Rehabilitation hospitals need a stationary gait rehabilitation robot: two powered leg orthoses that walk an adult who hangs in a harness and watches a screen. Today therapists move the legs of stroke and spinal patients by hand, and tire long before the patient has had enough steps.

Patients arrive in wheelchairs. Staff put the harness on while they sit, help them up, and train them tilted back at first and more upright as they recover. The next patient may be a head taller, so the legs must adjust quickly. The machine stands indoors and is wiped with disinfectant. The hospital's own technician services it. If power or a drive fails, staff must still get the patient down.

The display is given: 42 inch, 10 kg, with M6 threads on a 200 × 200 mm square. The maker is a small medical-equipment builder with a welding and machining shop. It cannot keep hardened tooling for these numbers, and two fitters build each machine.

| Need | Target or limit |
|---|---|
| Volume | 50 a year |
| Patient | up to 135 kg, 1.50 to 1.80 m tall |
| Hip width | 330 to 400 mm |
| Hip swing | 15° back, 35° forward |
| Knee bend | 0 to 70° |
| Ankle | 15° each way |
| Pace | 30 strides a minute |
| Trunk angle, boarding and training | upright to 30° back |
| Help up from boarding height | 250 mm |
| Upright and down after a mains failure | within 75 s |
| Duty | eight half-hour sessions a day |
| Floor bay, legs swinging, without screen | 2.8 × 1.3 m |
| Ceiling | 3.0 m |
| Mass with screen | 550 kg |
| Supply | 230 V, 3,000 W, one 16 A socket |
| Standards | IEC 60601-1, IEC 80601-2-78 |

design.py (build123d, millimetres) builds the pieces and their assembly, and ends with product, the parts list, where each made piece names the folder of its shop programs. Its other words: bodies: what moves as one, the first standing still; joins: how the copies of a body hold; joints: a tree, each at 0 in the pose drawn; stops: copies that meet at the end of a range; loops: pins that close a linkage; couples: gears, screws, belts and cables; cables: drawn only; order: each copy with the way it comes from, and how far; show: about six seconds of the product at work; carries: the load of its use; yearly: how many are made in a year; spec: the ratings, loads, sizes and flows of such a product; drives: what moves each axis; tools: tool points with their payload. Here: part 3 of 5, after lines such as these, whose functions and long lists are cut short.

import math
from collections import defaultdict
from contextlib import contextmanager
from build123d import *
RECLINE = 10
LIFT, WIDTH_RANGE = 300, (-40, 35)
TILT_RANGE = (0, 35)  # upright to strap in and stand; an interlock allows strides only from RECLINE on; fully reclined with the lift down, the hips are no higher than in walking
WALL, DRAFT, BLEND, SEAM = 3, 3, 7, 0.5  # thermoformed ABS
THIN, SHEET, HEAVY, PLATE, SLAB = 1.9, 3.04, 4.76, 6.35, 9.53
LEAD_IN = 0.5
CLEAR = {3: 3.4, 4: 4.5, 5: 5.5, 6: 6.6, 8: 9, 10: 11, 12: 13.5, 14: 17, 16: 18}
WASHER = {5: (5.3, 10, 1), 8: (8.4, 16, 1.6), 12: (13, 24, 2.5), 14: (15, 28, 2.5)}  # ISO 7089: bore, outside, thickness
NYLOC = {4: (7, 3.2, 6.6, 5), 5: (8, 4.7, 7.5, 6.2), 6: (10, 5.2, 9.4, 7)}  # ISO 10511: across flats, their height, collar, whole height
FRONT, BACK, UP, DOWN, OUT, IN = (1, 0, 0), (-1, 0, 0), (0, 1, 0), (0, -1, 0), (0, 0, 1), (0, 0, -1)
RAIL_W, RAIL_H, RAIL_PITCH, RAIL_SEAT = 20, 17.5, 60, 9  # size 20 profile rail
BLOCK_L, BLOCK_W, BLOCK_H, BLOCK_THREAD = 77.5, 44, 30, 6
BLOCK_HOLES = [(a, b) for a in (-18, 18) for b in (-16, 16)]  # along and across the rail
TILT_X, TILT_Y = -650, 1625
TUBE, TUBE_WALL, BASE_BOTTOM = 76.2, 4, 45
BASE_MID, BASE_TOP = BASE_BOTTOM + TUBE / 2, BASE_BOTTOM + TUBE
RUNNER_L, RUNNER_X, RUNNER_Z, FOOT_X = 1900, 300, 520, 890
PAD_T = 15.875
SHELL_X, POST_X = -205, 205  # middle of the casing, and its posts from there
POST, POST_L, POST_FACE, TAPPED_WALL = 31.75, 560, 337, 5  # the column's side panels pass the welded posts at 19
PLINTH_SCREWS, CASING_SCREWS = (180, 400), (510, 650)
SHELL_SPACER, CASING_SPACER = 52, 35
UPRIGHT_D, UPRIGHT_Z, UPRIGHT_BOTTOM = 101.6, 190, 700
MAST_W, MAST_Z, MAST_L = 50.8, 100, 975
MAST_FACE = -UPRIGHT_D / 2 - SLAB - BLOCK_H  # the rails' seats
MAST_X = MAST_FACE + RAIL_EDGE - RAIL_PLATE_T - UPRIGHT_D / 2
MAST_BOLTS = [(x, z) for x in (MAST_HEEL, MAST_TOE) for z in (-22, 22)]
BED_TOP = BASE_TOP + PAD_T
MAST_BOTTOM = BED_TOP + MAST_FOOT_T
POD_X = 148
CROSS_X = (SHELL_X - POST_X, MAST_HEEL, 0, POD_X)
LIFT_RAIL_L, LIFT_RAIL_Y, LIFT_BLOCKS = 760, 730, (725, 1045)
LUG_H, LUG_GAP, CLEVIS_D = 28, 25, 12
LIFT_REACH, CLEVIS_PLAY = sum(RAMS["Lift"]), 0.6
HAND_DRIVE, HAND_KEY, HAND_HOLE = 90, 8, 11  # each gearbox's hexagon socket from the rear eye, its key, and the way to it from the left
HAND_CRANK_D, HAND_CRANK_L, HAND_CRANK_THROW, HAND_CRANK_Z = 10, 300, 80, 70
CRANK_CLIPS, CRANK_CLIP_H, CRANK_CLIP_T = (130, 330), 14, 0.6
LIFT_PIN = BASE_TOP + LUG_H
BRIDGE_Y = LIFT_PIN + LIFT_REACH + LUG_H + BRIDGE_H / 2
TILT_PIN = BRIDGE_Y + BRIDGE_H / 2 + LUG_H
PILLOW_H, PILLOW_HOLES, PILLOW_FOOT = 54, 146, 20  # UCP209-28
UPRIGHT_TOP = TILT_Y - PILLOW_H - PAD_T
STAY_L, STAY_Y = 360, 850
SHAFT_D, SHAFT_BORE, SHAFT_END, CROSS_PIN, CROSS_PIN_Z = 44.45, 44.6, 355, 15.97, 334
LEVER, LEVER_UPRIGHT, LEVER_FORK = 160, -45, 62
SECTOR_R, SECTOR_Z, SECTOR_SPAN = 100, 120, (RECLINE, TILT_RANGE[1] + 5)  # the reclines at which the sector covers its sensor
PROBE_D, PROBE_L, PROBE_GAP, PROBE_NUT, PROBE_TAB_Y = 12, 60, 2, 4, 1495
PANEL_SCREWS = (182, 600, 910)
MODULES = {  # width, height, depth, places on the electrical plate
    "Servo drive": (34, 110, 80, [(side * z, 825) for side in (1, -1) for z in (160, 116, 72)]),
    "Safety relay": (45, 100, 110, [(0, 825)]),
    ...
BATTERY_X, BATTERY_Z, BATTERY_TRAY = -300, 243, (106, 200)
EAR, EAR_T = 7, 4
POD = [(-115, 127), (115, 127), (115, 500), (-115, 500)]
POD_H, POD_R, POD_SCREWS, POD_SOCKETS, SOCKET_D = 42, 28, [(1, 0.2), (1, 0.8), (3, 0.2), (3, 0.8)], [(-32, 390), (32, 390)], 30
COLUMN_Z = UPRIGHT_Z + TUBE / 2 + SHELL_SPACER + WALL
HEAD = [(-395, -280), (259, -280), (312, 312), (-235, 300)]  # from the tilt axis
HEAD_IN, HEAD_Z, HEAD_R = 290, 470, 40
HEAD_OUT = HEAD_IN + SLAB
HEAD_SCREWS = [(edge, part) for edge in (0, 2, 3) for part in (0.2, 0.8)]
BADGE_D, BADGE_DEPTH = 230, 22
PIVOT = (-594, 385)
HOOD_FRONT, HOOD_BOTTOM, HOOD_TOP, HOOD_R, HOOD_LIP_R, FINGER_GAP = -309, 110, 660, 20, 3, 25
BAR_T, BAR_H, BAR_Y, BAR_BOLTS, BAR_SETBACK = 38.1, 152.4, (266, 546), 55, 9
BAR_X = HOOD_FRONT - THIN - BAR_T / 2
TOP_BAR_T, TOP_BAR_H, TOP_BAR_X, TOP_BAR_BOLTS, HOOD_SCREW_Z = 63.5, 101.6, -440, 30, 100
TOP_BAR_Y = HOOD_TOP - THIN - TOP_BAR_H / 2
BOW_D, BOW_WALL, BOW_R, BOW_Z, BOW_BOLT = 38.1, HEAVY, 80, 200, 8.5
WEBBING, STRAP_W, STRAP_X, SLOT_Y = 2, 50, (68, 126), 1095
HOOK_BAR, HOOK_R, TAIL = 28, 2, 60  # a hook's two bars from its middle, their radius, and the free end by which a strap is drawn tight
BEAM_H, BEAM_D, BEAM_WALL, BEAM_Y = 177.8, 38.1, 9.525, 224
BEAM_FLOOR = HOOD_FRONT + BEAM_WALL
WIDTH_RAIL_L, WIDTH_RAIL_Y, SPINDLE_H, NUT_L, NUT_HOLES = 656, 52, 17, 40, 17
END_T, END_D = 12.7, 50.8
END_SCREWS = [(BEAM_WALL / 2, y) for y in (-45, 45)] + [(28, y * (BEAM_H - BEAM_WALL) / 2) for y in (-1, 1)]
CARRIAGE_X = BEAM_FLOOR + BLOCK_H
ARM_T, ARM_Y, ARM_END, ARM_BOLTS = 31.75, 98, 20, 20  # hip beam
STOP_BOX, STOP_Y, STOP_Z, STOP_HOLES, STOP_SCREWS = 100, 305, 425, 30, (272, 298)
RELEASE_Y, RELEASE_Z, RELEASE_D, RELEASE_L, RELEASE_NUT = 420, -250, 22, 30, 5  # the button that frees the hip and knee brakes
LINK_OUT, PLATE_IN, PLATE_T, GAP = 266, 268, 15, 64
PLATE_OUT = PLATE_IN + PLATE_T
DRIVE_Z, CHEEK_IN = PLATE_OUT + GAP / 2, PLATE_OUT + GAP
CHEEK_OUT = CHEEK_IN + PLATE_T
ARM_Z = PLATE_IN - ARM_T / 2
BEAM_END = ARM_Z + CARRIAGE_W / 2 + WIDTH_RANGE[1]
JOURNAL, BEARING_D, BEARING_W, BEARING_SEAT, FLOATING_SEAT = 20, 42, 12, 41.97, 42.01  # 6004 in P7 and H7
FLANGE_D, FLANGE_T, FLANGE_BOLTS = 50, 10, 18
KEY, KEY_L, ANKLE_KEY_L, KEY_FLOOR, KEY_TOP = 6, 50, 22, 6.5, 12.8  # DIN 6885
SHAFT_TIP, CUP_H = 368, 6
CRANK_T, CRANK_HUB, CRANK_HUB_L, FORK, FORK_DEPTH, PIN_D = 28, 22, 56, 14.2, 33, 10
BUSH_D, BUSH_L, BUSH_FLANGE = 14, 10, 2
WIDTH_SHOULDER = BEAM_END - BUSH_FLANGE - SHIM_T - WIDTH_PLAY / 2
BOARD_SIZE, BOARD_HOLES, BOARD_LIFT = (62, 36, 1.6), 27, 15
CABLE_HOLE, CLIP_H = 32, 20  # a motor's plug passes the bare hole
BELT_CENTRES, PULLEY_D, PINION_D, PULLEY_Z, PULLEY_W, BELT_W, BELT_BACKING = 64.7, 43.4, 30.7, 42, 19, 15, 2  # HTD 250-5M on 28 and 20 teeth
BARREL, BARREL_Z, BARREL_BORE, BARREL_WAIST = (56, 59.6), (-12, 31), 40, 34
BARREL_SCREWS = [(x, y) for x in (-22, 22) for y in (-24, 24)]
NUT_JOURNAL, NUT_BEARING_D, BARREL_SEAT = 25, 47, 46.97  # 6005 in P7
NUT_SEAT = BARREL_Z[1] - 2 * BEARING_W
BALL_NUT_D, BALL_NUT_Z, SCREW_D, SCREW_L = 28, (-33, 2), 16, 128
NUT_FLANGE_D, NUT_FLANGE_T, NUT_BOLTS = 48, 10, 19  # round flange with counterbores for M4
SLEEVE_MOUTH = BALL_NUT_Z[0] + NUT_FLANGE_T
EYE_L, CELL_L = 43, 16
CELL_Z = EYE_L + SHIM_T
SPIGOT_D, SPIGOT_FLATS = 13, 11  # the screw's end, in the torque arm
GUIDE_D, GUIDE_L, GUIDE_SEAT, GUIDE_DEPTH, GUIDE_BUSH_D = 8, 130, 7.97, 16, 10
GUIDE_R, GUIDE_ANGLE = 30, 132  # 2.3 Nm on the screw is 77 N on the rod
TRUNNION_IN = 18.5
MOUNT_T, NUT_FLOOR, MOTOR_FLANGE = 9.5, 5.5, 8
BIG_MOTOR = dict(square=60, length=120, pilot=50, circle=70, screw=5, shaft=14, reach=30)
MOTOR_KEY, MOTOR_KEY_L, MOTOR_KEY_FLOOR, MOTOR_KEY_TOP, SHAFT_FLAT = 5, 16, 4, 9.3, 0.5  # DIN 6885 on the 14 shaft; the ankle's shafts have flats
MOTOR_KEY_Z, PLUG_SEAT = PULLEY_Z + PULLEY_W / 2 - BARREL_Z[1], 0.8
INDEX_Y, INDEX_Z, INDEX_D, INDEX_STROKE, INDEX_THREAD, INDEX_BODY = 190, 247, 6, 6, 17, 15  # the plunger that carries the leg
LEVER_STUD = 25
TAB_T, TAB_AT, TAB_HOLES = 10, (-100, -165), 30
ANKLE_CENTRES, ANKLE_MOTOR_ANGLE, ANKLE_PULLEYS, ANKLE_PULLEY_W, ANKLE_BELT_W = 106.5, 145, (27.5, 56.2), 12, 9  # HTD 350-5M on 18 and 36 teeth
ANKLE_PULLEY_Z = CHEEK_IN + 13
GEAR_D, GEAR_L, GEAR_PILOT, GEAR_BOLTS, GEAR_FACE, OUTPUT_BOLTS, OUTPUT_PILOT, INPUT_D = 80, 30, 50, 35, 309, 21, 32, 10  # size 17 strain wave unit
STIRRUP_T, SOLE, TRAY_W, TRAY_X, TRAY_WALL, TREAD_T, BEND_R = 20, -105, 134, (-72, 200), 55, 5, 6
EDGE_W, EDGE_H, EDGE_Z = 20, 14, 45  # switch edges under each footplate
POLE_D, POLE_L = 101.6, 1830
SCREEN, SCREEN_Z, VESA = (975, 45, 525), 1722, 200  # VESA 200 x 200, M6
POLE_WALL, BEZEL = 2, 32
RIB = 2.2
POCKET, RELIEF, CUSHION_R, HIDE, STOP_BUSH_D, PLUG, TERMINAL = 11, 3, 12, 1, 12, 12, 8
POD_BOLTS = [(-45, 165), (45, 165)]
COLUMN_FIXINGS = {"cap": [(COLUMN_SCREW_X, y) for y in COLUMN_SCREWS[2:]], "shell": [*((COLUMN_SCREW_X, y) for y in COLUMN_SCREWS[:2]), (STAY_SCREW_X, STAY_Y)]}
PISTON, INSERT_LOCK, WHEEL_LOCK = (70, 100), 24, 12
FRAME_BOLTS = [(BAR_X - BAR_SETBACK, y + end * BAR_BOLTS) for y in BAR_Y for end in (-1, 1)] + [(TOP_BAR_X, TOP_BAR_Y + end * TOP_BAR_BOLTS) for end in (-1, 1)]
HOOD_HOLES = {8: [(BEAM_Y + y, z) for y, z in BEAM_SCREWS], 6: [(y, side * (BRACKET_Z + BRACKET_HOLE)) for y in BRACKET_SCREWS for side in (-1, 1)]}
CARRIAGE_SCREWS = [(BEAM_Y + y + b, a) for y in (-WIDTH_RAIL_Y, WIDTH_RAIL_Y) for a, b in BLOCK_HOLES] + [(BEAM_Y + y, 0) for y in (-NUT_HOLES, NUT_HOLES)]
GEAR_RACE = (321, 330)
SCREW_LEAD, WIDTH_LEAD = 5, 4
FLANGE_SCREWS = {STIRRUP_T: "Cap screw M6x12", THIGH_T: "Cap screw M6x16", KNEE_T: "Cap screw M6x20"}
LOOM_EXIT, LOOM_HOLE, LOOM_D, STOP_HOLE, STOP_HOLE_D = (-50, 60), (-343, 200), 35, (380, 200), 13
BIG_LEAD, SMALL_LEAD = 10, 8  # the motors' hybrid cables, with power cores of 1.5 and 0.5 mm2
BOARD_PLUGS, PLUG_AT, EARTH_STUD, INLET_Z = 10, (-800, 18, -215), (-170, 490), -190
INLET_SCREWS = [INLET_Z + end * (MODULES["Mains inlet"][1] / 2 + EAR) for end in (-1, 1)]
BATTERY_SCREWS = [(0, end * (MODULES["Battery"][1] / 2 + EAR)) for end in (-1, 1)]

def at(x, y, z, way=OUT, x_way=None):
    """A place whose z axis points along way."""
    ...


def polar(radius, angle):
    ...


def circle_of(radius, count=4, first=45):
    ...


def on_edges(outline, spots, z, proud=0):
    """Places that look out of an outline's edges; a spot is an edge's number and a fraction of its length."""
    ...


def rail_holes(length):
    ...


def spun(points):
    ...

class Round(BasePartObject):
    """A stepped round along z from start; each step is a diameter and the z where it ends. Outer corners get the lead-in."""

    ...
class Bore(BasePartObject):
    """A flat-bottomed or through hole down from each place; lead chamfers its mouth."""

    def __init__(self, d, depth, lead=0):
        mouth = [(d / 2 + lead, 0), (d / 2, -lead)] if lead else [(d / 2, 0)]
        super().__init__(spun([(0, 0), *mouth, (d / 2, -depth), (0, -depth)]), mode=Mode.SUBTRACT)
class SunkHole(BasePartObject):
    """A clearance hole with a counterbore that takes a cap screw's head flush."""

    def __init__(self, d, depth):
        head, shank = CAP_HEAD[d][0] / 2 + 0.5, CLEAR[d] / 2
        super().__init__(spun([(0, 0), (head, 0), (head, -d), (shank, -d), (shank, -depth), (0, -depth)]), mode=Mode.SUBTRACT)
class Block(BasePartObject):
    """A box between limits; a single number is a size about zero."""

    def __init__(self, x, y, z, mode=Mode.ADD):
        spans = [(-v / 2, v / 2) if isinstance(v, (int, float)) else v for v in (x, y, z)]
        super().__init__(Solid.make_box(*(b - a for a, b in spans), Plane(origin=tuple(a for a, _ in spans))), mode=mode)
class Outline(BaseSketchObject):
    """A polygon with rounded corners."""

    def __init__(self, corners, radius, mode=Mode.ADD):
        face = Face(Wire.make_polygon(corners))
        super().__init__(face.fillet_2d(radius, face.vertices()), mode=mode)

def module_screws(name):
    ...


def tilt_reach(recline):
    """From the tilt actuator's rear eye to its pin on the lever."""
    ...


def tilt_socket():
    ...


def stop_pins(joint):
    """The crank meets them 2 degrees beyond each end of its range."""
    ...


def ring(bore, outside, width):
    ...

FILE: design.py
def make_nyloc_nut(d):
    flats, body, collar, height = NYLOC[d]
    with BuildPart() as part:
        with BuildSketch():
            RegularPolygon(flats / 2, 6, major_radius=False)
        extrude(amount=body)
        add(spun([(0, body), (collar / 2, body), (0.425 * collar, height), (0, height)]))
        Hole(d / 2)
    return part.part


def make_dome_nut():
    with BuildPart() as part:
        with BuildSketch():
            RegularPolygon(4, 6, major_radius=False)
        extrude(amount=4)
        Round(4, (7.6, 10))
        fillet(part.edges().sort_by(Axis.Z)[-1], 3.6)
        Round(0, (5, 6), mode=Mode.SUBTRACT)
    return part.part


def make_cuff_nut():
    with BuildPart() as part:
        Round(-3.5, (6.5, 0), (17, 1.2))
        Hole(5 / 2)
    return part.part


def make_cable_clip():
    """Its base lies on z = 0 and its loop runs round x."""
    with BuildPart() as part:
        Block(28, 28, (0, 3))
        Block(10, 10, (3, 7))
        with Locations(at(-5, 0, CLIP_H, FRONT)):
            add(ring(24, 28, 10))
    return part.part


def make_lock_nut():
    with BuildPart() as part:
        add(ring(NUT_JOURNAL, 38, 7))
        with PolarLocations(19, 4):
            Block(4, 5, (0, 7), mode=Mode.SUBTRACT)
    return part.part


def make_key(length, size=KEY, floor=KEY_FLOOR):
    with BuildPart() as part:
        with BuildSketch(Plane((floor, 0, 0), x_dir=OUT, z_dir=FRONT)):
            SlotOverall(length, size)
        extrude(amount=size)
    return part.part


def make_flanged_bush():
    with BuildPart() as part:
        Round(-BUSH_L, (BUSH_D + 0.04, 0), (18, BUSH_FLANGE))
        Hole(PIN_D / 2 + 0.025)
    return part.part


def make_guide_bush():
    with BuildPart() as part:
        Round(-1, (15, 0), (GUIDE_BUSH_D + 0.04, 4.5))
        Hole(GUIDE_D / 2 + 0.03)
    return part.part


def make_levelling_foot():
    with BuildPart() as part:
        Round(0, (80, 12), (26, 20), (16, 70), lead=2)
    return part.part


def make_tube_plug():
    with BuildPart() as part:
        for size, radius, depth in ((TUBE, 2 * TUBE_WALL, 5), (TUBE - 2 * TUBE_WALL + RIB, TUBE_WALL, -16)):
            with BuildSketch():
                RectangleRounded(size, size, radius)
            extrude(amount=depth)
        Block(60, 60, (-16, 0), mode=Mode.SUBTRACT)
    return part.part


def rail_bar(length, play=0):
    with BuildPart() as part:
        Block(length, RAIL_W + 2 * play, (0, RAIL_H + play))
        with Locations((0, -RAIL_W / 2), (0, RAIL_W / 2)):
            Block(length, 5 - 2 * play, (8 + play, 13 - play), mode=Mode.SUBTRACT)
    return part.part


def make_rail(length):
    with BuildPart() as part:
        add(rail_bar(length))
        with Locations([(x, 0, RAIL_H) for x in rail_holes(length)]):
            Bore(9.5, RAIL_H - RAIL_SEAT)
            Bore(6, RAIL_H)
    return part.part


def make_rail_block():
    with BuildPart() as part:
        Block(52, BLOCK_W, (4.6, BLOCK_H))
        Block(BLOCK_L, BLOCK_W - 2, (4.6, BLOCK_H - 2))
        add(rail_bar(BLOCK_L, 0.03), mode=Mode.SUBTRACT)
        with Locations([(*spot, BLOCK_H) for spot in BLOCK_HOLES]):
            Bore(5, BLOCK_THREAD)
    return part.part


def ram_eye(z0, z1):
    with Locations(at(0, 0, 0, UP)):
        Round(-12, (26, 12))
    Block(26, 24, (z0, z1))
    with Locations(at(0, 12, 0, UP)):
        Bore(CLEVIS_D + 0.05, 24)


def make_actuator_case(shut, stroke):
    """Along z from its rear eye; the piston stops at both ends of its bore."""
    with BuildPart() as part:
        Block(70, (-36, 105), (32, 105))
        fillet(part.edges().filter_by(Axis.Z), 25)
        Round(105, (52, shut - 45))
        with Locations((0, 70)):
            Round(105, (62, 215), lead=4)
        ram_eye(0, 32)
        Round(PISTON[0], (42.1, PISTON[1] + stroke), (24.1, shut), mode=Mode.SUBTRACT)
        with BuildSketch(Plane(at(0, 105, HAND_DRIVE, UP))):
            RegularPolygon(HAND_KEY / 2 + 0.05, 6, major_radius=False)
        extrude(amount=-12, mode=Mode.SUBTRACT)
    return part.part


def make_actuator_rod(shut):
    with BuildPart() as part:
        Round(PISTON[0] - shut, (42, PISTON[1] - shut), (24, -42))
        ram_eye(-42, 0)
    return part.part


def make_hand_crank():
    """Along z from the tip of its key."""
    with BuildPart() as part:
        with BuildSketch():
            RegularPolygon(HAND_KEY / 2, 6, major_radius=False)
        extrude(amount=20)
        Round(20, (HAND_CRANK_D, HAND_CRANK_L))
        with BuildSketch(Plane.XY.offset(HAND_CRANK_L)):
            with Locations((HAND_CRANK_THROW / 2, 0)):
                SlotCenterToCenter(HAND_CRANK_THROW, 18)
        extrude(amount=6)
        with Locations((HAND_CRANK_THROW, 0, HAND_CRANK_L)):
            Round(6, (12, 10), (22, 80), lead=2)
    return part.part


def make_crank_clip():
    """Its foot lies on z = 0 and the shank that it grips along x."""
    with BuildPart() as part:
        with BuildSketch(Plane.YZ):
            for wall, mode in ((CRANK_CLIP_T, Mode.ADD), (0, Mode.SUBTRACT)):
                with Locations((0, CRANK_CLIP_T - wall)):
                    Rectangle(HAND_CRANK_D - 1.5 + 2 * wall, CRANK_CLIP_H + 6, align=(Align.CENTER, Align.MIN), mode=mode)
                with Locations((0, CRANK_CLIP_H)):
                    Circle(HAND_CRANK_D / 2 + wall, mode=mode)
        extrude(amount=6, both=True)
        Hole(CLEAR[4] / 2)
    return part.part


def make_blanking_plug():
    with BuildPart() as part:
        Round(-WALL, (HAND_HOLE + 0.8, 0), (20, 2.5))
    return part.part


def make_recline_sensor():
    """Its face lies on z = 0."""
    with BuildPart() as part:
        Round(-PROBE_L, (PROBE_D - 2, 10 - PROBE_L), (PROBE_D, 0))
    return part.part


def make_pillow_block():
    with BuildPart() as part:
        Round(-18, (104, 18), lead=3)
        Block(190, (-PILLOW_H, PILLOW_FOOT - PILLOW_H), 54)
        Block(100, (-PILLOW_H, 0), 30)
        Round(-30, (60, -11), (72.05, 11), (60, 30), mode=Mode.SUBTRACT)
        with Locations([at(x * PILLOW_HOLES / 2, -PILLOW_H, 0, DOWN) for x in (-1, 1)]):
            Bore(CLEAR[14], PILLOW_FOOT)
    return part.part


def make_pillow_insert():
    with BuildPart() as part:
        Round(-19, (57, -10.95), (72, 10.95), (57, 30))
        Hole(SHAFT_D / 2 + 0.01)
        with Locations(at(30, 0, INSERT_LOCK, FRONT)):
            Bore(8, 30)
    return part.part


def make_module(name):
    width, height, depth, _ = MODULES[name]
    with BuildPart() as part:
        Block(width, height, (0, depth))
        chamfer(part.edges().group_by(Axis.Z)[-1], 2)
        Block(min(width, 40), height + 4 * EAR, (0, EAR_T))
        with GridLocations(0, height + 2 * EAR, 1, 2):
            Hole(CLEAR[4] / 2)
        with GridLocations(0, height / 2, 1, 2):
            Block(width - 8, 20, (depth, depth + TERMINAL))  # plug-in terminals
    return part.part


def make_pod_socket():
    with BuildPart() as part:
        Round(-25, (SOCKET_D, 0), (46, 6), (40, 22), (46, 38), lead=1.5)
        with Locations((0, 0, 38)):
            Bore(28, 12)
    return part.part


def make_width_screw():
    shoulder, end = ARM_Z + WIDTH_RANGE[0] - NUT_L / 2, WIDTH_SHOULDER
    with BuildPart() as part:
        Round(-BEAM_END - 40, (PIN_D, -end), (16, -shoulder), (20, shoulder), (16, end), (PIN_D, BEAM_END + BUSH_L))
    return part.part


def make_width_nut():
    with BuildPart() as part:
        Block((5 - SPINDLE_H, BLOCK_H - SPINDLE_H), 46, NUT_L)
        Hole(16 / 2)
        with Locations([at(BLOCK_H - SPINDLE_H, y, 0, FRONT) for y in (-NUT_HOLES, NUT_HOLES)]):
            Bore(5, 10)
    return part.part


def make_handwheel():
    with BuildPart() as part:
        Round(0, (24, 22), (63, 40), lead=2)
        with PolarLocations(36, 8):
            Round(20, (18, 40), mode=Mode.SUBTRACT)
        Round(0, (PIN_D + 0.02, 28), mode=Mode.SUBTRACT)
        with Locations(at(12, 0, WHEEL_LOCK, FRONT)):
            Bore(4, 12)
    return part.part


def stop_case(z0, z1):
    with BuildPart() as part:
        Block(STOP_BOX, STOP_BOX, (z0, z1))
        fillet(part.edges().filter_by(Axis.Z), 10)
    return part.part


def make_stop_base():
    with BuildPart() as part:
        add(stop_case(0, 42))
        with Locations([at(x, 0, 0, IN) for x in (-STOP_HOLES, STOP_HOLES)]):
            Bore(5, 12)
        with Locations(at(STOP_BOX / 2, 0, 21, FRONT)):  # the spare cable entry's plug
            Round(0, (26, 3), lead=LEAD_IN)
            Block(18, 2, (1.5, 3), mode=Mode.SUBTRACT)
    return part.part


def make_stop_lid():
    with BuildPart() as part:
        add(stop_case(42, 68))
        fillet(part.edges().group_by(Axis.Z)[-1], 8)
        Round(68, (84, 76))
        Round(50, (40, 76), mode=Mode.SUBTRACT)
        with GridLocations(STOP_BOX - 27, STOP_BOX - 27, 2, 2):  # its captive screws
            Round(63, (10, 68), mode=Mode.SUBTRACT)
            Round(63, (8, 66))
            Block(8, 1.2, (64.5, 66), mode=Mode.SUBTRACT)
    return part.part

def make_stop_button():
    with BuildPart() as part:
        with BuildSketch(Plane.XZ):
            with BuildLine():
                Polyline((0, 130), (0, 56), (20, 56), (20, 82), (55, 82), (55, 96))
                RadiusArc((55, 96), (0, 130), -62)
            make_face()
        revolve(axis=Axis.Z)
    return part.part


def make_release_switch():
    """Its collar stands above the button, so that no elbow presses it."""
    with BuildPart() as part:
        Round(-RELEASE_L, (RELEASE_D, 0), (30, 12), lead=1)
        Round(2, (RELEASE_D, 12), mode=Mode.SUBTRACT)
    return part.part


def make_servo(square, length, pilot, circle, screw, shaft, reach):
    """Its flange lies on z = 0 and its swivelling plug sits on the side toward x."""
    with BuildPart() as part:
        Block(square, square, (-length, -MOTOR_FLANGE))
        with Locations(circle_of(circle / 2 + 5)):
            Block(screw + 13, screw + 13, (-length, -MOTOR_FLANGE), mode=Mode.SUBTRACT)
        Block(square, square, (-MOTOR_FLANGE, 0))
        Round(0, (pilot, 2.5))
        with Locations(at(square / 2, 0, -PLUG_SEAT * length, FRONT)):
            Round(0, (0.4 * square, PLUG))
        Round(-0.7 * length, (square / 2 + 0.6, -10), (shaft + 0.05, 3), mode=Mode.SUBTRACT)
        with Locations(circle_of(circle / 2)):
            Bore(CLEAR[screw], MOTOR_FLANGE)
    return part.part


def shaft_flat(d, start, end):
    Block((d / 2 - SHAFT_FLAT, d), d, (start, end), mode=Mode.SUBTRACT)


def make_rotor(square, length, shaft, reach, keyed=False, **flange):
    with BuildPart() as part:
        Round(-0.7 * length + 0.1, (square / 2, -10.1), (shaft, reach))
        if keyed:
            add(Pos(0, 0, MOTOR_KEY_Z) * Rot(0, 0, 180) * make_key(MOTOR_KEY_L, MOTOR_KEY, MOTOR_KEY_FLOOR), mode=Mode.SUBTRACT)
        else:
            shaft_flat(shaft, reach - ANKLE_PULLEY_W, reach)
    return part.part


def make_pulley(teeth, d, width, bore, hub=0, keyed=False):
    """Its set screw goes in through a groove, and ends below the groove's floor."""
    with BuildPart() as part:
        Round(0, (d + 5, 1), (d, width - 1), (d + 5, width))
        with PolarLocations(d / 2, teeth):
            Block(4, 2.8, (1, width - 1), mode=Mode.SUBTRACT)
        if hub:
            Round(-hub, (31, 0))
        Hole(bore / 2 + 0.01)
        if keyed:
            Block((-MOTOR_KEY_TOP, 0), MOTOR_KEY, (0, width), mode=Mode.SUBTRACT)
        with Locations(at(d / 2, 0, width / 2, FRONT)):
            Bore(4, d / 2)
    return part.part


def make_belt(first, second, centres, width):
    """A closed toothed belt, drawn by its backing."""
    lean = math.degrees(math.acos((first - second) / 2 / centres))
    with BuildPart() as part:
        for grow, mode in ((BELT_BACKING, Mode.ADD), (0, Mode.SUBTRACT)):
            (a, b), (c, d) = polar(first / 2 + grow, lean), polar(second / 2 + grow, lean)
            with BuildSketch():
                with BuildLine():
                    ThreePointArc((a, b), (-first / 2 - grow, 0), (a, -b))
                    Line((a, -b), (centres + c, -d))
                    ThreePointArc((centres + c, -d), (centres + second / 2 + grow, 0), (centres + c, d))
                    Line((centres + c, d), (a, b))
                make_face()
            extrude(amount=width / 2, both=True, mode=mode)
    return part.part


def make_ball_nut():
    with BuildPart() as part:
        Round(BALL_NUT_Z[0], (NUT_FLANGE_D, SLEEVE_MOUTH), (BALL_NUT_D, BALL_NUT_Z[1]), lead=LEAD_IN)
        Hole(SCREW_D / 2 + 0.025)
        with Locations([at(x, y, BALL_NUT_Z[0], IN) for x, y in circle_of(NUT_BOLTS)]):
            SunkHole(4, NUT_FLANGE_T)
    return part.part


def make_ball_screw():
    with BuildPart() as part:
        Round(-10, (10, LEAD_IN), (SPIGOT_D, HEAVY), (SCREW_D, SCREW_L), lead=LEAD_IN)
        with PolarLocations(0, 2):
            Block(SPIGOT_D, (SPIGOT_FLATS / 2, SPIGOT_D), (0, HEAVY), mode=Mode.SUBTRACT)
    return part.part


def make_load_cell():
    with BuildPart() as part:
        Round(-14, (10, 0), (26, CELL_L), lead=LEAD_IN)
        Round(CELL_L - 11, (10, CELL_L), mode=Mode.SUBTRACT)
    return part.part


def make_rod_end():
    with BuildPart() as part:
        with Locations(at(0, 0, 0, UP)):
            Round(-7, (14, -5), (28, 5), (14, 7))
        Block(13, 10, (0, 22))
        Round(22, (14, EYE_L))
        Round(EYE_L - 17, (10, EYE_L), mode=Mode.SUBTRACT)
        with Locations(at(0, 7, 0, UP)):
            Bore(PIN_D + 0.01, 14)
    return part.part


def make_reducer_case():
    with BuildPart() as part:
        Round(CHEEK_IN - GEAR_L, (GEAR_D, CHEEK_IN), (GEAR_PILOT, CHEEK_IN + 6), lead=LEAD_IN)
        Round(GEAR_FACE, (FLANGE_D + 0.1, GEAR_RACE[0] - 0.05), (60.1, GEAR_RACE[1] + 0.05), (44, CHEEK_IN - 3), (INPUT_D + 0.05, CHEEK_OUT), mode=Mode.SUBTRACT)
        with Locations([(*spot, CHEEK_IN) for spot in circle_of(GEAR_BOLTS)]):
            Bore(4, 10)
    return part.part


def make_flexspline():
    with BuildPart() as part:
        Round(GEAR_FACE, (FLANGE_D, GEAR_RACE[0]), (60, GEAR_RACE[1]), (43, CHEEK_IN - 4))
        Round(GEAR_RACE[1], (41, CHEEK_IN), mode=Mode.SUBTRACT)
        Round(GEAR_FACE, (OUTPUT_PILOT, GEAR_FACE + 4), mode=Mode.SUBTRACT)
        with Locations([at(*spot, GEAR_FACE, IN) for spot in circle_of(OUTPUT_BOLTS)]):
            Bore(4, 8)
    return part.part


def make_wave_generator():
    with BuildPart() as part:
        Round(GEAR_RACE[1] + 5, (40.9, CHEEK_IN - 3.1), (INPUT_D, ANKLE_PULLEY_Z + ANKLE_PULLEY_W))
        shaft_flat(INPUT_D, ANKLE_PULLEY_Z, ANKLE_PULLEY_Z + ANKLE_PULLEY_W)
    return part.part


def make_clamp_lever():
    """Its M8 stud's tip lies on z = 0 and its handle points along x."""
    with BuildPart() as part:
        Round(0, (8, LEVER_STUD), (14, LEVER_STUD + 8), (18, LEVER_STUD + 26), lead=1)
        with BuildSketch(Plane.XZ):
            with Locations((0, LEVER_STUD)):
                Outline([(0, 14), (62, 28), (62, 35), (0, 25)], 3)
        extrude(amount=5, both=True)
    return part.part


def make_index_plunger():
    """Its shoulder bears on z = 0; the pin's collar stops at both ends of the spring's chamber."""
    with BuildPart() as part:
        with BuildSketch():
            RegularPolygon(6, 6, major_radius=False)
        extrude(amount=INDEX_BODY)
        Round(-INDEX_THREAD, (10, 0))
        Hole(INDEX_D / 2 + 0.03)
        Round(2, (8.1, 5 + INDEX_STROKE), mode=Mode.SUBTRACT)
    return part.part


def make_index_pin():
    with BuildPart() as part:
        Round(-INDEX_THREAD - INDEX_STROKE, (INDEX_D, 2), (8, 5), (INDEX_D, INDEX_BODY + 0.5), (12, INDEX_BODY + 12), (18, INDEX_BODY + 18), lead=0.3)
    return part.part


def make_ankle_socket():
    with BuildPart() as part:
        Block(30, 2 * TAB_HOLES + 14, (-20, 0))
        fillet(part.edges().filter_by(Axis.Z), 5)
        with GridLocations(0, 2 * TAB_HOLES, 1, 2):
            Bore(4, 8)
    return part.part


def make_strap_hook(width, bar):
    """A buckle's two halves, latched, with a bar at each end for webbing of that width."""
    with BuildPart() as part:
        with BuildSketch(Plane.XZ):
            SlotCenterToCenter(2 * bar, 2 * HOOK_R)
        extrude(amount=width / 2 + 3.5, both=True)
        with BuildSketch(Plane.XZ):
            with PolarLocations(bar, 2):
                Rectangle(HOOK_R + 2 * WEBBING, 4 * HOOK_R, align=(Align.MAX, Align.CENTER))
                Circle(HOOK_R, mode=Mode.SUBTRACT)
        extrude(amount=width / 2 + 0.5, both=True, mode=Mode.SUBTRACT)
        with BuildSketch():
            RectangleRounded(bar, width + 4, 4)
        extrude(amount=9)
        chamfer(part.edges().group_by(Axis.Z)[-1], 2)
    return part.part


def make_switch_edge():
    with BuildPart() as part:
        Block(TRAY_X, EDGE_W, (0, EDGE_H))
        fillet(part.edges().filter_by(Axis.X).group_by(Axis.Z)[-1], 7)
    return part.part


def make_screen():
    width, depth, height = SCREEN
    with BuildPart() as part:
        Block(width, height, (0, depth))
        chamfer(part.edges().group_by(Axis.Z)[0], 20)
        Block(width - 2 * BEZEL, height - 2 * BEZEL, (depth - 4, depth), mode=Mode.SUBTRACT)
        Block(width, (-height / 2, 8 - height / 2), (depth, depth + 3))  # trim
        with Locations(at(0, 0, 0, IN)), GridLocations(VESA, VESA, 2, 2):
            Bore(6, 12)
    return part.part


def make_screen_panel():
    width, depth, height = SCREEN
    with BuildPart() as part:
        Block(width - 2 * BEZEL, height - 2 * BEZEL, (depth - 4, depth - 2))
    return part.part


def make_sensor_bar():
    with BuildPart() as part:
        Block(280, (0, 40), 56)
        fillet(part.edges(), 8)
    return part.part


def make_glass_shelf():
    with BuildPart() as part:
        with BuildSketch():
            Outline([(-240, -200), (240, -200), (165, -55), (-165, -55)], 15)
        extrude(amount=8)
    return part.part


def make_grommet(hole, wall):
    with BuildPart() as part:
        Round(-wall - 1.5, (hole + 2, -wall), (hole, 0), (hole + 6, 1.5))
        Hole(hole / 2 - 2.25)
    return part.part


def make_leg_grommet():
    """It opens to go round the plugged cables, and its membrane keeps fingers from the drive."""
    wall = PLATE_T - POCKET
    with BuildPart() as part:
        add(make_grommet(CABLE_HOLE, wall))
        with BuildSketch(Plane.XY.offset(-wall / 2)):
            Circle(CABLE_HOLE / 2 - 1)
            SlotOverall(18, BIG_LEAD, mode=Mode.SUBTRACT)
            SlotOverall(23, 5, rotation=90, mode=Mode.SUBTRACT)
        extrude(amount=0.75, both=True)
    return part.part


def make_sole_grommet():
    with BuildPart() as part:
        Round(-HEAVY, (CLEAR[8] + 0.6, 0), (14, 1.5))
        Hole(4 / 2)
    return part.part


def make_earth_lug():
    with BuildPart() as part:
        add(ring(4.3, 9, 1))
        Block(5, (-20, -3), (0, 1))
        Block(5, (-20, -12), (0, 5))
    return part.part


def make_pole_cap():
    with BuildPart() as part:
        Round(-15, (POLE_D - 2 * POLE_WALL + RIB, 0), (POLE_D, 5), lead=1)
        Round(-15, (POLE_D - 14, 2), mode=Mode.SUBTRACT)
    return part.part


def make_mains_plug():
    with BuildPart() as part:
        Round(0, (14, 20), (36, 55), lead=3)
        with GridLocations(19, 0, 2, 1):
            Round(55, (4.8, 74))  # CEE 7/7
    return part.part


# ---- Where each copy sits, in the order of assembly
PLACES, BODIES = defaultdict(list), defaultdict(list)
ORDER, JOINS, JOINTS, STOPS, LOOPS, COUPLES, DRIVES, TOOLS, CABLES = ([] for _ in range(9))
BENCH, REACH = [ORDER], 400
HAND = {1: "Right", -1: "Left"}
# These are the same on both faces, and move to the left side without being turned over.
TWO_FACED = {"Lug", "Side panel", "Head plate", "Beam end", "Carriage", "Hip beam", "Pad plate", "Stop bracket", "Sleeve liner", "Footplate", "Heel cup", "Pillow block"}


def step(names, way, travel=REACH):
    BENCH[-1].append({"put": list(names), "from": way, "travel": travel})


@contextmanager
def group(name, way, travel=REACH):
    """What is put together on the bench, and then goes in as one."""
    BENCH.append([])
    yield
    steps = BENCH.pop()
    BENCH[-1].append({"group": name, "steps": steps})
    step(["@" + name], way, travel)


def join(how, host, *names):
    JOINS.extend([name, host, how] for name in names)


class Link:
    """A rigid body and its frame. Places are given for the right side; side -1 mirrors them."""

    def __init__(self, name, frame, side=1, local=Location()):
        self.name, self.frame, self.side, self.local = name, frame, side, local

    def child(self, name=None, place=Location(), side=None):
        return Link(name or self.name, self.frame, side or self.side, self.local * place)

    def world(self, place, two_faced=False):
        plane = Plane(self.local * place)
        origin, x, z = (Vector(v.X, v.Y, v.Z * self.side) for v in (plane.origin, plane.x_dir, plane.z_dir))
        return self.frame * Plane(origin, x, z * (self.side if two_faced else 1)).location

    def point(self, x=0, y=0, z=0):
        return [round(v, 4) for v in self.world(Pos(x, y, z)).position]

    def way(self, way):
        return [round(v, 7) for v in Plane(self.world(at(0, 0, 0, way))).z_dir]

    def put(self, piece, place=Location()):
        name = piece.format(HAND[self.side])
        PLACES[name].append(self.world(place, name != piece or name in TWO_FACED))
        BODIES[self.name].append(f"{name}-{len(PLACES[name])}")
        return BODIES[self.name][-1]

    def fit(self, piece, place=Location(), way=OUT, travel=REACH, **joins):
        name = self.put(piece, place)
        step([name], self.way(way), travel)
        for how, hosts in joins.items():
            for host in [hosts] if isinstance(hosts, str) else hosts:
                join(how, host, name)
        return name

    def screws(self, piece, places, washer=None):
        if washer:
            self.fit_all(f"Washer M{washer}", places, 15)
        self.fit_all(piece, [place * Pos(0, 0, WASHER[washer][2] if washer else 0) for place in places], int(piece.split("x")[-1]) + 15)

    def bolts(self, piece, nut, grip, places, aside=None):
        self.screws(piece, places)
        self.fit_all(nut, [place * at(0, 0, -grip, IN) for place in places], 12)
        if aside:
            last = BENCH[-1].pop()
            BENCH[-1].append({"put": last["put"], "path": [[last["travel"] * v for v in last["from"]], [2 * REACH * v for v in self.way(aside)]]})

    def fit_all(self, piece, places, travel):
        ways = defaultdict(list)
        for place in places:
            ways[tuple(self.way(Plane(place).z_dir))].append(self.put(piece, place))
        for way, names in ways.items():
            step(names, list(way), travel)

    def joint(self, name, kind, moves, spot, axis, span=None, **more):
        JOINTS.append({"name": name, "type": kind, "on": self.name, "moves": moves.name, "at": spot, "axis": axis, **({"range": [round(v, 2) for v in span]} if span else {}), **more})

    def via(self, x, y, z, way):
        return [self.name, self.point(x, y, z), self.way(way)]


def bearing(size, inner, outer, z, way=OUT):
    rings = inner.put(f"Bearing {size} inner", Pos(0, 0, z)), outer.put(f"Bearing {size} outer", Pos(0, 0, z))
    step(rings, outer.way(way))
    return rings


def clevis(link, x, y):
    half = LUG_GAP / 2 + SLAB
    link.fit("Clevis pin", Pos(x, y, half), OUT, 70)
    link.fit("E-clip 9", at(x, y, -half - CLEVIS_PLAY - 1.32, OUT, BACK), FRONT, 40)


def lugs(link, y, turn, host):
    for side in HAND:
        link.fit("Lug", Pos(0, y, side * (LUG_GAP + SLAB) / 2) * Rot(0, 0, turn), DOWN if turn else UP, weld=host)


def rail(link, piece, length, place):
    link.fit(piece, place, FRONT)
    link.screws("Cap screw M5x16", [place * Pos(x, 0, RAIL_SEAT) for x in rail_holes(length)])


def rim_screws(link, outline, spots, face, thick):
    proud = WALL + (thick / 2 + 7) * math.tan(math.radians(DRAFT))
    link.screws("Button screw M4x12", on_edges(outline, spots, face - thick / 2, proud))


def pulley(link, piece, z, width, seat):
    name = link.fit(piece, Pos(0, 0, z))
    link.fit_all("Set screw M4x6", [at(seat + 6, 0, z + width / 2, FRONT)], 35)  # it lies below the grooves
    return name


def build_base(base):
    crosses = [base.fit("Rear cross tube", Pos(CROSS_X[0], BASE_MID), UP)]
    runners = [base.fit("Base runner", at(RUNNER_X, BASE_MID, RUNNER_Z, FRONT, IN), weld=crosses)]
    crosses += [base.fit("Base cross tube", Pos(x, BASE_MID), IN, weld=runners) for x in CROSS_X[1:]]
    runners += [base.fit("Base runner", at(RUNNER_X, BASE_MID, -RUNNER_Z, FRONT, IN), IN, weld=crosses)]
    lugs(base, LIFT_PIN, 0, crosses[2])
    tray = base.child(place=at(BATTERY_X, BASE_TOP, BATTERY_Z, UP, OUT))
    tray.fit("Battery tray", weld=crosses[:2])
    pod = base.child(place=at(POD_X, 0, 0, FRONT, IN))
    pod.fit("Pod tab", Pos(0, 0, -SLAB), UP, weld=crosses[3])
    halves = [base.child(side=side) for side in HAND]
    for half, runner in zip(halves, runners):
        half.fit("Mast bed", at(0, BASE_TOP, MAST_Z, UP, FRONT), UP, weld=crosses[1:3])
        for end, cross in ((-1, crosses[0]), (1, crosses[2])):
            half.fit("Casing post", at(SHELL_X + end * POST_X, 0, POST_FACE - POST / 2, UP, OUT), UP, weld=cross)
            half.fit("Foot pad", at(RUNNER_X + end * FOOT_X, BASE_BOTTOM, RUNNER_Z, DOWN, FRONT), DOWN, weld=runner)
    for half, runner in zip(halves, runners):
        for end in (-1, 1):
            half.fit("Foot nut", at(RUNNER_X + end * FOOT_X, BASE_BOTTOM - PAD_T, RUNNER_Z, DOWN), DOWN)
            half.fit("Levelling foot", at(RUNNER_X + end * FOOT_X, 0, RUNNER_Z, UP), DOWN)
            half.fit("Tube plug", at(RUNNER_X + end * RUNNER_L / 2, BASE_MID, RUNNER_Z, (end, 0, 0), UP), (end, 0, 0), press=runner)
    with group("mast", base.way(UP)):
        foot = base.fit("Mast foot", at(0, BED_TOP, 0, UP, FRONT), UP)
        masts = [half.fit("Mast", at(MAST_X, 0, MAST_Z, UP, FRONT), UP, weld=foot) for half in halves]  # 6 mm fillets all round: 32 MPa under 2 kNm
        base.fit("Rail plate", at(MAST_X + UPRIGHT_D / 2, LIFT_RAIL_Y, 0, FRONT, IN), FRONT, weld=masts)
    base.screws("Cap screw M12x30", [at(x, MAST_BOTTOM, side * MAST_Z + z, UP) for x, z in MAST_BOLTS for side in HAND], washer=12)
    for half in halves:
        rail(half, "Lift rail", LIFT_RAIL_L, at(MAST_FACE, LIFT_RAIL_Y, MAST_Z, FRONT, UP))
    panel = base.child(place=at(MAST_X - UPRIGHT_D / 2, 0, 0, BACK, OUT))
    panel.fit("Electrical plate")
    panel.screws("Button screw M6x12", [Pos(x, y, HEAVY) for x in (-MAST_Z, MAST_Z) for y in PANEL_SCREWS])
    for name, (*_, places) in MODULES.items():
        for x, y in places:
            panel.fit(name, Pos(x, y, HEAVY))
        panel.screws("Cap screw M4x8", [Pos(x, y, HEAVY + EAR_T) for x, y in module_screws(name)])
    earths = panel.child(place=Pos(*EARTH_STUD, HEAVY)), base.child(place=at(CROSS_X[0], BASE_TOP, INLET_Z, UP, OUT))  # the frame's is masked from the paint
    for earth in earths:
        earth.fit("Toothed lock washer")
        earth.fit("Earth lug", Pos(0, 0, 1))
        earth.screws("Cap screw M4x8", [Pos(0, 0, 2)])
    rear = CROSS_X[0] - TUBE / 2
    base.fit("Mains inlet", at(rear, BASE_MID, INLET_Z, BACK, UP), BACK)
    base.screws("Cap screw M4x12", [at(rear - EAR_T, BASE_MID, z, BACK) for z in INLET_SCREWS])
    battery = tray.child(place=Pos(0, 0, HEAVY))
    battery.fit("Battery")
    battery.screws("Cap screw M4x8", [Pos(x, y, EAR_T) for x, y in BATTERY_SCREWS])
    with group("pod", pod.way(OUT)):
        pod.fit("Pod shell")
        for x, y in POD_SOCKETS:
            pod.fit("Pod socket", Pos(x, y, POD_H))
            pod.fit("Socket nut", Pos(x, y, POD_H - WALL - 5), IN)
        pod.fit("Pod plate", way=IN)
        rim_screws(pod, POD, POD_SCREWS, 0, SLAB)
    pod.screws("Button screw M6x16", [at(x, y, -SLAB - PLATE, IN) for x, y in POD_BOLTS])
    return panel, pod, earths, battery


def ram(name, fixed, moving, length):
    """A linear actuator with its rear eye at the links' origin and its motor at the side."""
    pair = fixed.put(name + " actuator"), moving.put(name + " actuator rod", Pos(0, 0, length))
    step(pair, fixed.way(FRONT), 80)
    return list(pair)


def build_column(base):
    column = base.child("column")
    head = base.child("head", Pos(0, TILT_Y) * Rot(0, 0, RECLINE))
    halves = [column.child(side=side) for side in HAND]
    for half in halves:
        for y in LIFT_BLOCKS:
            half.fit("Rail block", at(MAST_FACE, y, MAST_Z, FRONT, UP), UP)
    probe = column.child(place=at(0, PROBE_TAB_Y, SECTOR_Z, UP, OUT))
    with group("column frame", base.way(FRONT)):
        bridge = column.fit("Bridge tube", Pos(0, BRIDGE_Y))
        lugs(column, LIFT_PIN + LIFT_REACH, 180, bridge)
        lugs(column, TILT_PIN, 0, bridge)
        uprights = [half.fit("Upright", at(0, 0, UPRIGHT_Z, UP, FRONT), weld=bridge) for half in halves]
        plate = column.fit("Slide plate", at(-UPRIGHT_D / 2, 0, 0, BACK, OUT), BACK, weld=uprights)
        for half, upright in zip(halves, uprights):
            half.fit("Bearing pad", at(0, UPRIGHT_TOP, UPRIGHT_Z, UP, FRONT), UP, weld=upright)
            half.fit("Shell stay", at(0, STAY_Y, UPRIGHT_Z + (TUBE - POST) / 2, FRONT, OUT), BACK, weld=plate)
        probe.fit("Sensor tab", way=BACK, travel=40, weld=uprights[0])
    column.screws("Cap screw M5x16", [at(-UPRIGHT_D / 2, y + a, z + b, FRONT) for z in (-MAST_Z, MAST_Z) for y in LIFT_BLOCKS for a, b in BLOCK_HOLES], washer=5)
    with group("recline sensor", column.way(DOWN), 60):
        probe.fit("Recline sensor", Pos(0, 0, TILT_Y - SECTOR_R - PROBE_GAP - PROBE_TAB_Y))
        probe.fit("Sensor nut", Pos(0, 0, -PROBE_NUT), OUT, 60)
    probe.fit("Sensor nut", Pos(0, 0, HEAVY), OUT, 60)
    foot = at(0, LIFT_PIN, 0, UP, FRONT)
    lift = ram("Lift", base.child(place=foot), column.child(place=foot), LIFT_REACH)
    clevis(base, 0, LIFT_PIN)
    clevis(column, 0, LIFT_PIN + LIFT_REACH)
    base.joint("lift", "slide", column, base.point(MAST_FACE, LIFT_BLOCKS[0]), base.way(UP), (-LIFT, 0))
    STOPS.extend({"joint": "lift", "at": end, "between": lift} for end in (-LIFT, 0))
    DRIVES.append({"joint": "lift", "by": lift, "rated": 10000, "peak": 10000, "speed": 8, "brake": True})  # 3.9 kN with a patient of 135 kg

    lever = head.child(place=Rot(0, 0, LEVER_UPRIGHT))
    with group("tilt shaft", base.way(UP)):
        shaft = lever.fit("Tilt shaft")
        lever.fit("Tilt lever", weld=shaft)  # a fillet all round on both faces
        head.fit("Recline sector", Pos(0, 0, SECTOR_Z), weld=shaft)
        for half in halves:
            insert = half.child("head", Pos(0, TILT_Y, UPRIGHT_Z) * Rot(0, 0, 45))
            step([half.put("Pillow block", Pos(0, TILT_Y, UPRIGHT_Z)), insert.put("Pillow insert")], half.way(OUT))
            insert.screws("Set screw M8x8", [at(SHAFT_D / 2 + 8, 0, INSERT_LOCK, FRONT)])
    column.screws("Cap screw M14x40", [at(x * PILLOW_HOLES / 2, TILT_Y - PILLOW_H + PILLOW_FOOT, side * UPRIGHT_Z, UP) for x in (-1, 1) for side in HAND], washer=14)

    line = tilt_reach(RECLINE)
    case = base.child("tilt actuator", at(0, TILT_PIN, 0, line, (line.Y, -line.X, 0)))
    rod = case.child("tilt rod")
    tilt = ram("Tilt", case, rod, line.length)
    clevis(column, 0, TILT_PIN)
    clevis(lever, LEVER, 0)
    column.joint("tilt", "hinge", head, head.point(), PITCH_AXIS, [v - RECLINE for v in TILT_RANGE])
    column.joint("tilt actuator", "hinge", case, case.point(), PITCH_AXIS, (-1.5, 1.5))
    case.joint("tilt rod", "slide", rod, case.point(), case.way(OUT), [tilt_reach(v).length - line.length for v in TILT_RANGE])
    LOOPS.append({"between": [rod.name, head.name], "at": lever.point(LEVER), "axis": PITCH_AXIS})
    DRIVES.append({"joint": "tilt", "by": tilt, "rated": 2100, "peak": 2100, "speed": 1.8, "brake": True})  # 16 kN on an arm of 136 mm or more; a patient of 135 kg makes it push about 10 kN

    for half in halves:
        for tier, spots in COLUMN_FIXINGS.items():
            with group(f"{HAND[half.side].lower()} column {tier}", half.way(OUT)):
                shell = half.fit("{} column " + tier, Pos(0, TILT_Y))
                for x, y in spots:
                    half.fit("Shell spacer", Pos(x, y, UPRIGHT_Z + TUBE / 2), IN, glue=shell)
            half.screws("Button screw M5x60", [Pos(x, y, COLUMN_Z) for x, y in spots])
        half.fit("Side panel", Pos(0, TILT_Y, COLUMN_Z + WALL / 2), glue=shell)
    column.fit("Blanking plug", at(*tilt_socket(), -COLUMN_Z, IN), IN, press=shell)
    for turn in (0, 180):
        half = base.child(place=Pos(SHELL_X, 0) * Rot(0, turn, 0))
        plinth = half.fit("Plinth shell")
        half.screws("Button screw M5x12", [Pos(x, y, POST_FACE + WALL) for x in (-POST_X, POST_X) for y in PLINTH_SCREWS])
        half.fit("Blanking plug", Pos(-POST_X, LIFT_PIN + HAND_DRIVE, POST_FACE + WALL), press=plinth)
        spots = [Pos(x, y, POST_FACE) for x in (-POST_X, POST_X) for y in CASING_SCREWS]
        with group(f"casing half {turn}", half.way(OUT)):
            shell = half.fit("Casing shell")
            for spot in spots:
                half.fit("Casing spacer", spot, IN, glue=shell)
        half.screws("Button screw M5x45", [spot * Pos(0, 0, CASING_SPACER + WALL) for spot in spots])
    return column, head, shaft, case


def stow_crank(base):
    seats = [at(CROSS_X[0] - TUBE / 2, BASE_MID, z, BACK, OUT) for z in CRANK_CLIPS]
    clips = [base.fit("Crank clip", seat, BACK) for seat in seats]
    base.screws("Cap screw M4x8", [seat * Pos(0, 0, CRANK_CLIP_T) for seat in seats])
    base.fit("Hand crank", at(CROSS_X[0] - TUBE / 2 - CRANK_CLIP_H, BASE_MID, HAND_CRANK_Z, OUT, UP), BACK, clamp=clips)


def build_head(head, shaft):
    trunk = head.child(place=Pos(-PIVOT[0], -PIVOT[1]))
    for side in HAND:
        half = head.child(side=side)
        keyed = half.child(place=Rot(0, 0, LEVER_UPRIGHT))
        with group(f"{HAND[side].lower()} head plate", half.way(OUT)):
            plate = half.fit("Head plate", Pos(0, 0, HEAD_IN + SLAB / 2))
            hub = keyed.fit("Tilt hub", weld=plate)
        keyed.fit("Dowel 16x70", at(0, -35, CROSS_PIN_Z, UP), UP, press=[shaft, hub])
    for piece, y in zip(("Lower bar", "Upper bar"), BAR_Y):
        trunk.fit(piece, Pos(BAR_X, y), FRONT)
    trunk.fit("Top bar", Pos(TOP_BAR_X, TOP_BAR_Y), UP)
    for side in HAND:
        trunk.child(side=side).screws("Cap screw M10x30", [Pos(x, y, HEAD_OUT) for x, y in FRAME_BOLTS])
        half = head.child(side=side)
        shell = half.fit("{} head shell", Pos(0, 0, HEAD_OUT))
        rim_screws(half, HEAD, HEAD_SCREWS, HEAD_OUT, SLAB)
        half.fit("Badge", Pos(0, 0, HEAD_Z - BADGE_DEPTH), glue=shell)
    with group("hood", trunk.way(FRONT)):
        trunk.fit("Hood", at(0, 0, 0, UP, FRONT), FRONT)
        release = trunk.child(place=at(HOOD_FRONT, RELEASE_Y, RELEASE_Z, FRONT))
        step([release.put("Release switch"), release.put("Release button", Pos(0, 0, 2))], release.way(OUT), 60)
        release.fit("Release nut", Pos(0, 0, -THIN - RELEASE_NUT), IN, 60)
    for side in HAND:
        trunk.fit("Loom grommet", at(LOOM_HOLE[0], HOOD_BOTTOM, side * LOOM_HOLE[1], DOWN), DOWN, 30)
        trunk.fit("Stop grommet", at(HOOD_FRONT, STOP_HOLE[0], side * STOP_HOLE[1], FRONT), FRONT, 30)
    trunk.screws("Button screw M5x12", [at(TOP_BAR_X, HOOD_TOP, side * HOOD_SCREW_Z, UP) for side in HAND])
    with group("overhead tube", trunk.way(UP)):
        trunk.fit("Strap hanger", way=DOWN, weld=trunk.fit("Overhead tube"))
    trunk.screws("Cap screw M8x65", [at(TOP_BAR_X - TOP_BAR_T / 2, TOP_BAR_Y, side * BOW_Z, BACK) for side in HAND], washer=8)
    return trunk


def build_pelvis(trunk):
    trunk.fit("Pelvis beam", Pos(HOOD_FRONT, BEAM_Y), FRONT)
    trunk.screws("Button screw M8x25", [at(BEAM_FLOOR, y, z, FRONT) for y, z in HOOD_HOLES[8]])
    hips = {side: trunk.child(f"{HAND[side].lower()} hip unit", side=side) for side in HAND}
    for y in (BEAM_Y - WIDTH_RAIL_Y, BEAM_Y + WIDTH_RAIL_Y):
        rail(trunk, "Width rail", WIDTH_RAIL_L, at(BEAM_FLOOR, y, 0, FRONT, OUT))
        for hip in hips.values():
            hip.fit("Rail block", at(BEAM_FLOOR, y, ARM_Z, FRONT, OUT))
    axis = Pos(BEAM_FLOOR + SPINDLE_H, BEAM_Y)
    spindle = trunk.child("width screw", axis)
    with group("width screw", trunk.way(FRONT)):
        screw = spindle.fit("Width screw")
        nuts = {side: hip.fit("{} width nut", axis * Pos(0, 0, ARM_Z)) for side, hip in hips.items()}
    trunk.joint("width screw", "hinge", spindle, spindle.point(), PITCH_AXIS, [-v * 360 / WIDTH_LEAD for v in WIDTH_RANGE[::-1]])
    for side, hip in hips.items():
        half, name = trunk.child(side=side), f"{HAND[side].lower()} width"
        spindle.child(side=side).fit("Shim ring", Pos(0, 0, WIDTH_SHOULDER))  # it sets the screw's end play
        with group(name + " end", half.way(OUT)):
            end = half.fit("Beam end", Pos(HOOD_FRONT, BEAM_Y, BEAM_END + END_T / 2))
            half.fit("Flanged bush", axis * at(0, 0, BEAM_END, IN), IN, press=end)
        half.screws("Cap screw M4x20", [Pos(HOOD_FRONT + x, BEAM_Y + y, BEAM_END + END_T) for x, y in END_SCREWS])
        with group(name + " carriage", hip.way(FRONT)):
            carriage = hip.fit("Carriage", Pos(CARRIAGE_X, 0, ARM_Z))
            hip.fit("Hip beam", Pos(0, 0, ARM_Z), FRONT)
            hip.screws("Cap screw M10x35", [at(CARRIAGE_X, ARM_Y + y, ARM_Z, BACK) for y in (-ARM_BOLTS, ARM_BOLTS)])
        hip.screws("Cap screw M5x22", [at(CARRIAGE_X + PAD_T, y, ARM_Z + z, FRONT) for y, z in CARRIAGE_SCREWS], washer=5)
        trunk.joint(name, "slide", hip, hip.point(BEAM_FLOOR + SPINDLE_H, BEAM_Y, ARM_Z), hip.way(OUT), WIDTH_RANGE)
        COUPLES.append({"follows": name, "drive": "width screw", "ratio": -WIDTH_LEAD / 360, "between": [nuts[side], screw], "unit": True, "left": side < 0})
        STOPS.extend({"joint": name, "at": v, "between": pair} for v, pair in zip(WIDTH_RANGE, ([nuts[side], screw], [carriage, end])))
    wheel = spindle.child(place=Pos(0, 0, BEAM_END + END_T + 1), side=-1)
    wheel.fit("Handwheel")
    wheel.screws("Set screw M4x8", [at(PIN_D / 2 + 8, 0, WHEEL_LOCK, FRONT)])
    return hips

def screw_actuator(name, upper, lower, joint, key, piece, shaft):
    """Builds the actuator with its crank on the bench. lower is the link that the crank turns with."""
    arm = lower.child(place=Rot(0, 0, key) * Pos(0, 0, DRIVE_Z))
    trunnion = Vector(*joint["trunnion"], DRIVE_Z)
    line = trunnion - (upper.local.inverse() * arm.local * Pos(joint["crank"], 0)).position
    barrel = upper.child(name + " barrel", at(*trunnion, line, Vector(-line.Y, line.X) * joint["hand"]))
    nut, screw, rotor = barrel.child(name + " nut"), barrel.child(name + " screw", Pos(0, 0, -line.length)), barrel.child(name + " rotor", Pos(BELT_CENTRES, 0))
    face, inboard = BARREL_Z[1], Rot(0, 0, -GUIDE_ANGLE * joint["hand"])
    with group(name + " actuator", upper.way(OUT)):
        case = barrel.fit("Barrel")
        for side in (-1, 1):
            barrel.fit("Dowel 10x22", at(0, side * TRUNNION_IN, 0, (0, side, 0)), (0, side, 0), press=case)
        barrel.fit("Guide rod", inboard * Pos(GUIDE_R, 0, BARREL_Z[0] + GUIDE_DEPTH - GUIDE_L), IN, press=case)
        rings = [bearing(6005, nut, barrel, z) for z in (NUT_SEAT, NUT_SEAT + BEARING_W)]
        nut.fit("Nut sleeve", way=IN, press=[inner for inner, _ in rings])
        join("press", case, *(outer for _, outer in rings))
        balls = nut.put("Ball nut"), screw.put("Ball screw", inboard * Pos(0, 0, CELL_Z + CELL_L))
        step(balls, barrel.way(IN))
        nut.screws("Cap screw M4x16", [at(x, y, BALL_NUT_Z[0] + 4, IN) for x, y in circle_of(NUT_BOLTS)])
        barrel.fit("Motor mount", Pos(0, 0, face))
        barrel.screws("Button screw M4x20", [Pos(x, y, face + MOUNT_T) for x, y in BARREL_SCREWS])
        motor = barrel.put("Servo 400 W", Pos(BELT_CENTRES, 0, face) * Rot(0, 0, -90 * joint["hand"])), rotor.put("Rotor 400 W", Pos(0, 0, face))
        step(motor, barrel.way(IN))
        barrel.bolts("Cap screw M5x20", "Nyloc nut M5", MOTOR_FLANGE + NUT_FLOOR, [at(BELT_CENTRES + x, y, face - MOTOR_FLANGE, IN, FRONT) for x, y in circle_of(BIG_MOTOR["circle"] / 2)])
        driven = pulley(nut, "Nut pulley", PULLEY_Z, PULLEY_W, NUT_JOURNAL / 2)
        nut.fit("Lock nut", Pos(0, 0, PULLEY_Z + PULLEY_W))  # it clamps the pulley and both inner rings against the sleeve's shoulder
        rotor.fit("Motor key", Pos(0, 0, face + MOTOR_KEY_Z) * Rot(0, 0, 180), BACK, 8)
        driver = pulley(rotor, "Motor pulley", PULLEY_Z, PULLEY_W, BIG_MOTOR["shaft"] / 2)
        belt = barrel.put("Screw belt", Pos(0, 0, PULLEY_Z + PULLEY_W / 2))
        BENCH[-1].append({"put": [belt], "in_place": "wound"})  # an endless belt, slipped on with the motor slid in and then tensioned
        with group(name + " torque arm", screw.way(IN)):
            stay = screw.fit("Torque arm", inboard * Pos(0, 0, CELL_Z + CELL_L))
            screw.fit("Guide bush", inboard * Pos(GUIDE_R, 0, CELL_Z + CELL_L), IN, 30, press=stay)
        screw.fit("Load cell", Pos(0, 0, CELL_Z), IN)
        screw.fit("Shim ring", Pos(0, 0, EYE_L), IN)  # the rod end comes tight on it with its eye square to the crank's fork
        screw.fit("Rod end", way=IN)
        arm.fit(piece, way=BACK, press=shaft)
        arm.fit("Crank pin", Pos(joint["crank"], 0, CRANK_T / 2))
        arm.fit("E-clip 8", at(joint["crank"], 0, -CRANK_T / 2 - 1.22, OUT, BACK), FRONT, 40)
    ends = [(trunnion - Vector(*polar(joint["crank"], joint["middle"] + end * joint["swing"]), DRIVE_Z)).length - line.length for end in (-1, 1)]
    upper.joint(barrel.name, "hinge", barrel, barrel.point(), PITCH_AXIS, (-8, 8))
    barrel.joint(screw.name, "slide", screw, barrel.point(), barrel.way(IN), sorted(ends))
    barrel.joint(nut.name, "hinge", nut, nut.point(0, 0, NUT_SEAT), barrel.way(OUT))
    barrel.joint(rotor.name, "hinge", rotor, rotor.point(), barrel.way(OUT))
    LOOPS.append({"between": [screw.name, lower.name], "at": screw.point(), "axis": PITCH_AXIS})
    COUPLES.append({"follows": nut.name, "drive": screw.name, "ratio": 360 / SCREW_LEAD, "between": balls, "unit": True})
    COUPLES.append({"follows": rotor.name, "drive": nut.name, "between": [driver, driven], "belt": belt})
    return motor, barrel, screw


def pivot(upper, shaft, plate, piece, pillars, cable_hole, slit):
    """Bearing, flanged shaft and pillars on a drive's plate."""
    inner, outer = bearing(6004, shaft, upper, PLATE_OUT - BEARING_W)
    join("press", plate, outer)
    upper.fit("Leg grommet", Pos(*cable_hole, PLATE_OUT - POCKET) * Rot(0, 0, slit), OUT, 30)
    for x, y in pillars:
        upper.fit("Pillar", Pos(x, y, PLATE_OUT))
    upper.screws("Cap screw M6x20", [at(x, y, PLATE_IN + 6, IN) for x, y in pillars])
    name = shaft.fit(piece, way=IN, press=inner)
    for x, y in circle_of(FLANGE_BOLTS, 2, 0):
        shaft.fit("Dowel 6x16", Pos(x, y, LINK_OUT - FLANGE_T - 8), IN, 30, press=name)
    return name


def hang_link(link, piece, thick, key):
    name = link.fit(piece, Pos(0, 0, LINK_OUT), IN)
    link.screws(FLANGE_SCREWS[thick], [at(x, y, LINK_OUT - thick + 6, IN) for x, y in circle_of(FLANGE_BOLTS, first=key + 45)])
    return name


def screw_joint(part, upper, lower, joint, key):
    name = f"{HAND[upper.side].lower()} {part}"
    keyed = lower.child(place=Rot(0, 0, key))
    plate = upper.fit("{} " + part + " plate", Pos(0, 0, PLATE_OUT))
    upper.fit("Flanged bush", Pos(*joint["trunnion"], PLATE_OUT), press=plate)
    for x, y in stop_pins(joint):
        upper.fit("Dowel 10x90", Pos(x, y, PLATE_IN + 1), press=plate)
    shaft = pivot(upper, keyed, plate, "Pivot shaft", joint["pillars"], joint["cable"], joint["slit"])
    keyed.fit("Crank spacer", Pos(0, 0, PLATE_OUT))
    for turn, way in ((0, FRONT), (180, BACK)):
        keyed.fit("Key", Pos(0, 0, DRIVE_Z) * Rot(0, 0, turn), way, 12)
    drive = screw_actuator(name, upper, lower, joint, key, part.capitalize() + " crank", shaft)
    keyed.fit("Crank spacer", Pos(0, 0, DRIVE_Z + CRANK_HUB_L / 2))
    join("press", shaft, bearing(6004, keyed, upper, CHEEK_IN)[0])
    with group(name + " cheek", upper.way(OUT)):
        side = upper.fit("{} " + part + " cheek", Pos(0, 0, CHEEK_IN))
        upper.fit("Flanged bush", at(*joint["trunnion"], CHEEK_IN, IN), IN, press=side)
    upper.screws("Button screw M6x25", [Pos(x, y, CHEEK_OUT) for x, y in joint["pillars"]])
    keyed.fit("Shaft nut", Pos(0, 0, CHEEK_IN + BEARING_W))
    cup = keyed.fit("Magnet cup", Pos(0, 0, SHAFT_TIP), glue=shaft)
    keyed.fit("Encoder magnet", Pos(0, 0, SHAFT_TIP + CUP_H - 3), glue=cup)
    spots = circle_of(BOARD_HOLES, 2, joint["board"])
    for x, y in spots:
        upper.fit("Board spacer", Pos(x, y, CHEEK_OUT))
    upper.fit("Joint board", Pos(0, 0, CHEEK_OUT + BOARD_LIFT) * Rot(0, 0, joint["board"] + 90 - 90 * upper.side))
    upper.fit("Cable clip", Pos(*joint["clip"][:2]) * Rot(0, 0, joint["clip"][2]) * at(0, 0, PLATE_IN, IN, FRONT), IN, glue=plate)
    upper.screws("Cap screw M3x25", [Pos(x, y, CHEEK_OUT + BOARD_LIFT + BOARD_SIZE[2]) for x, y in spots])
    return drive
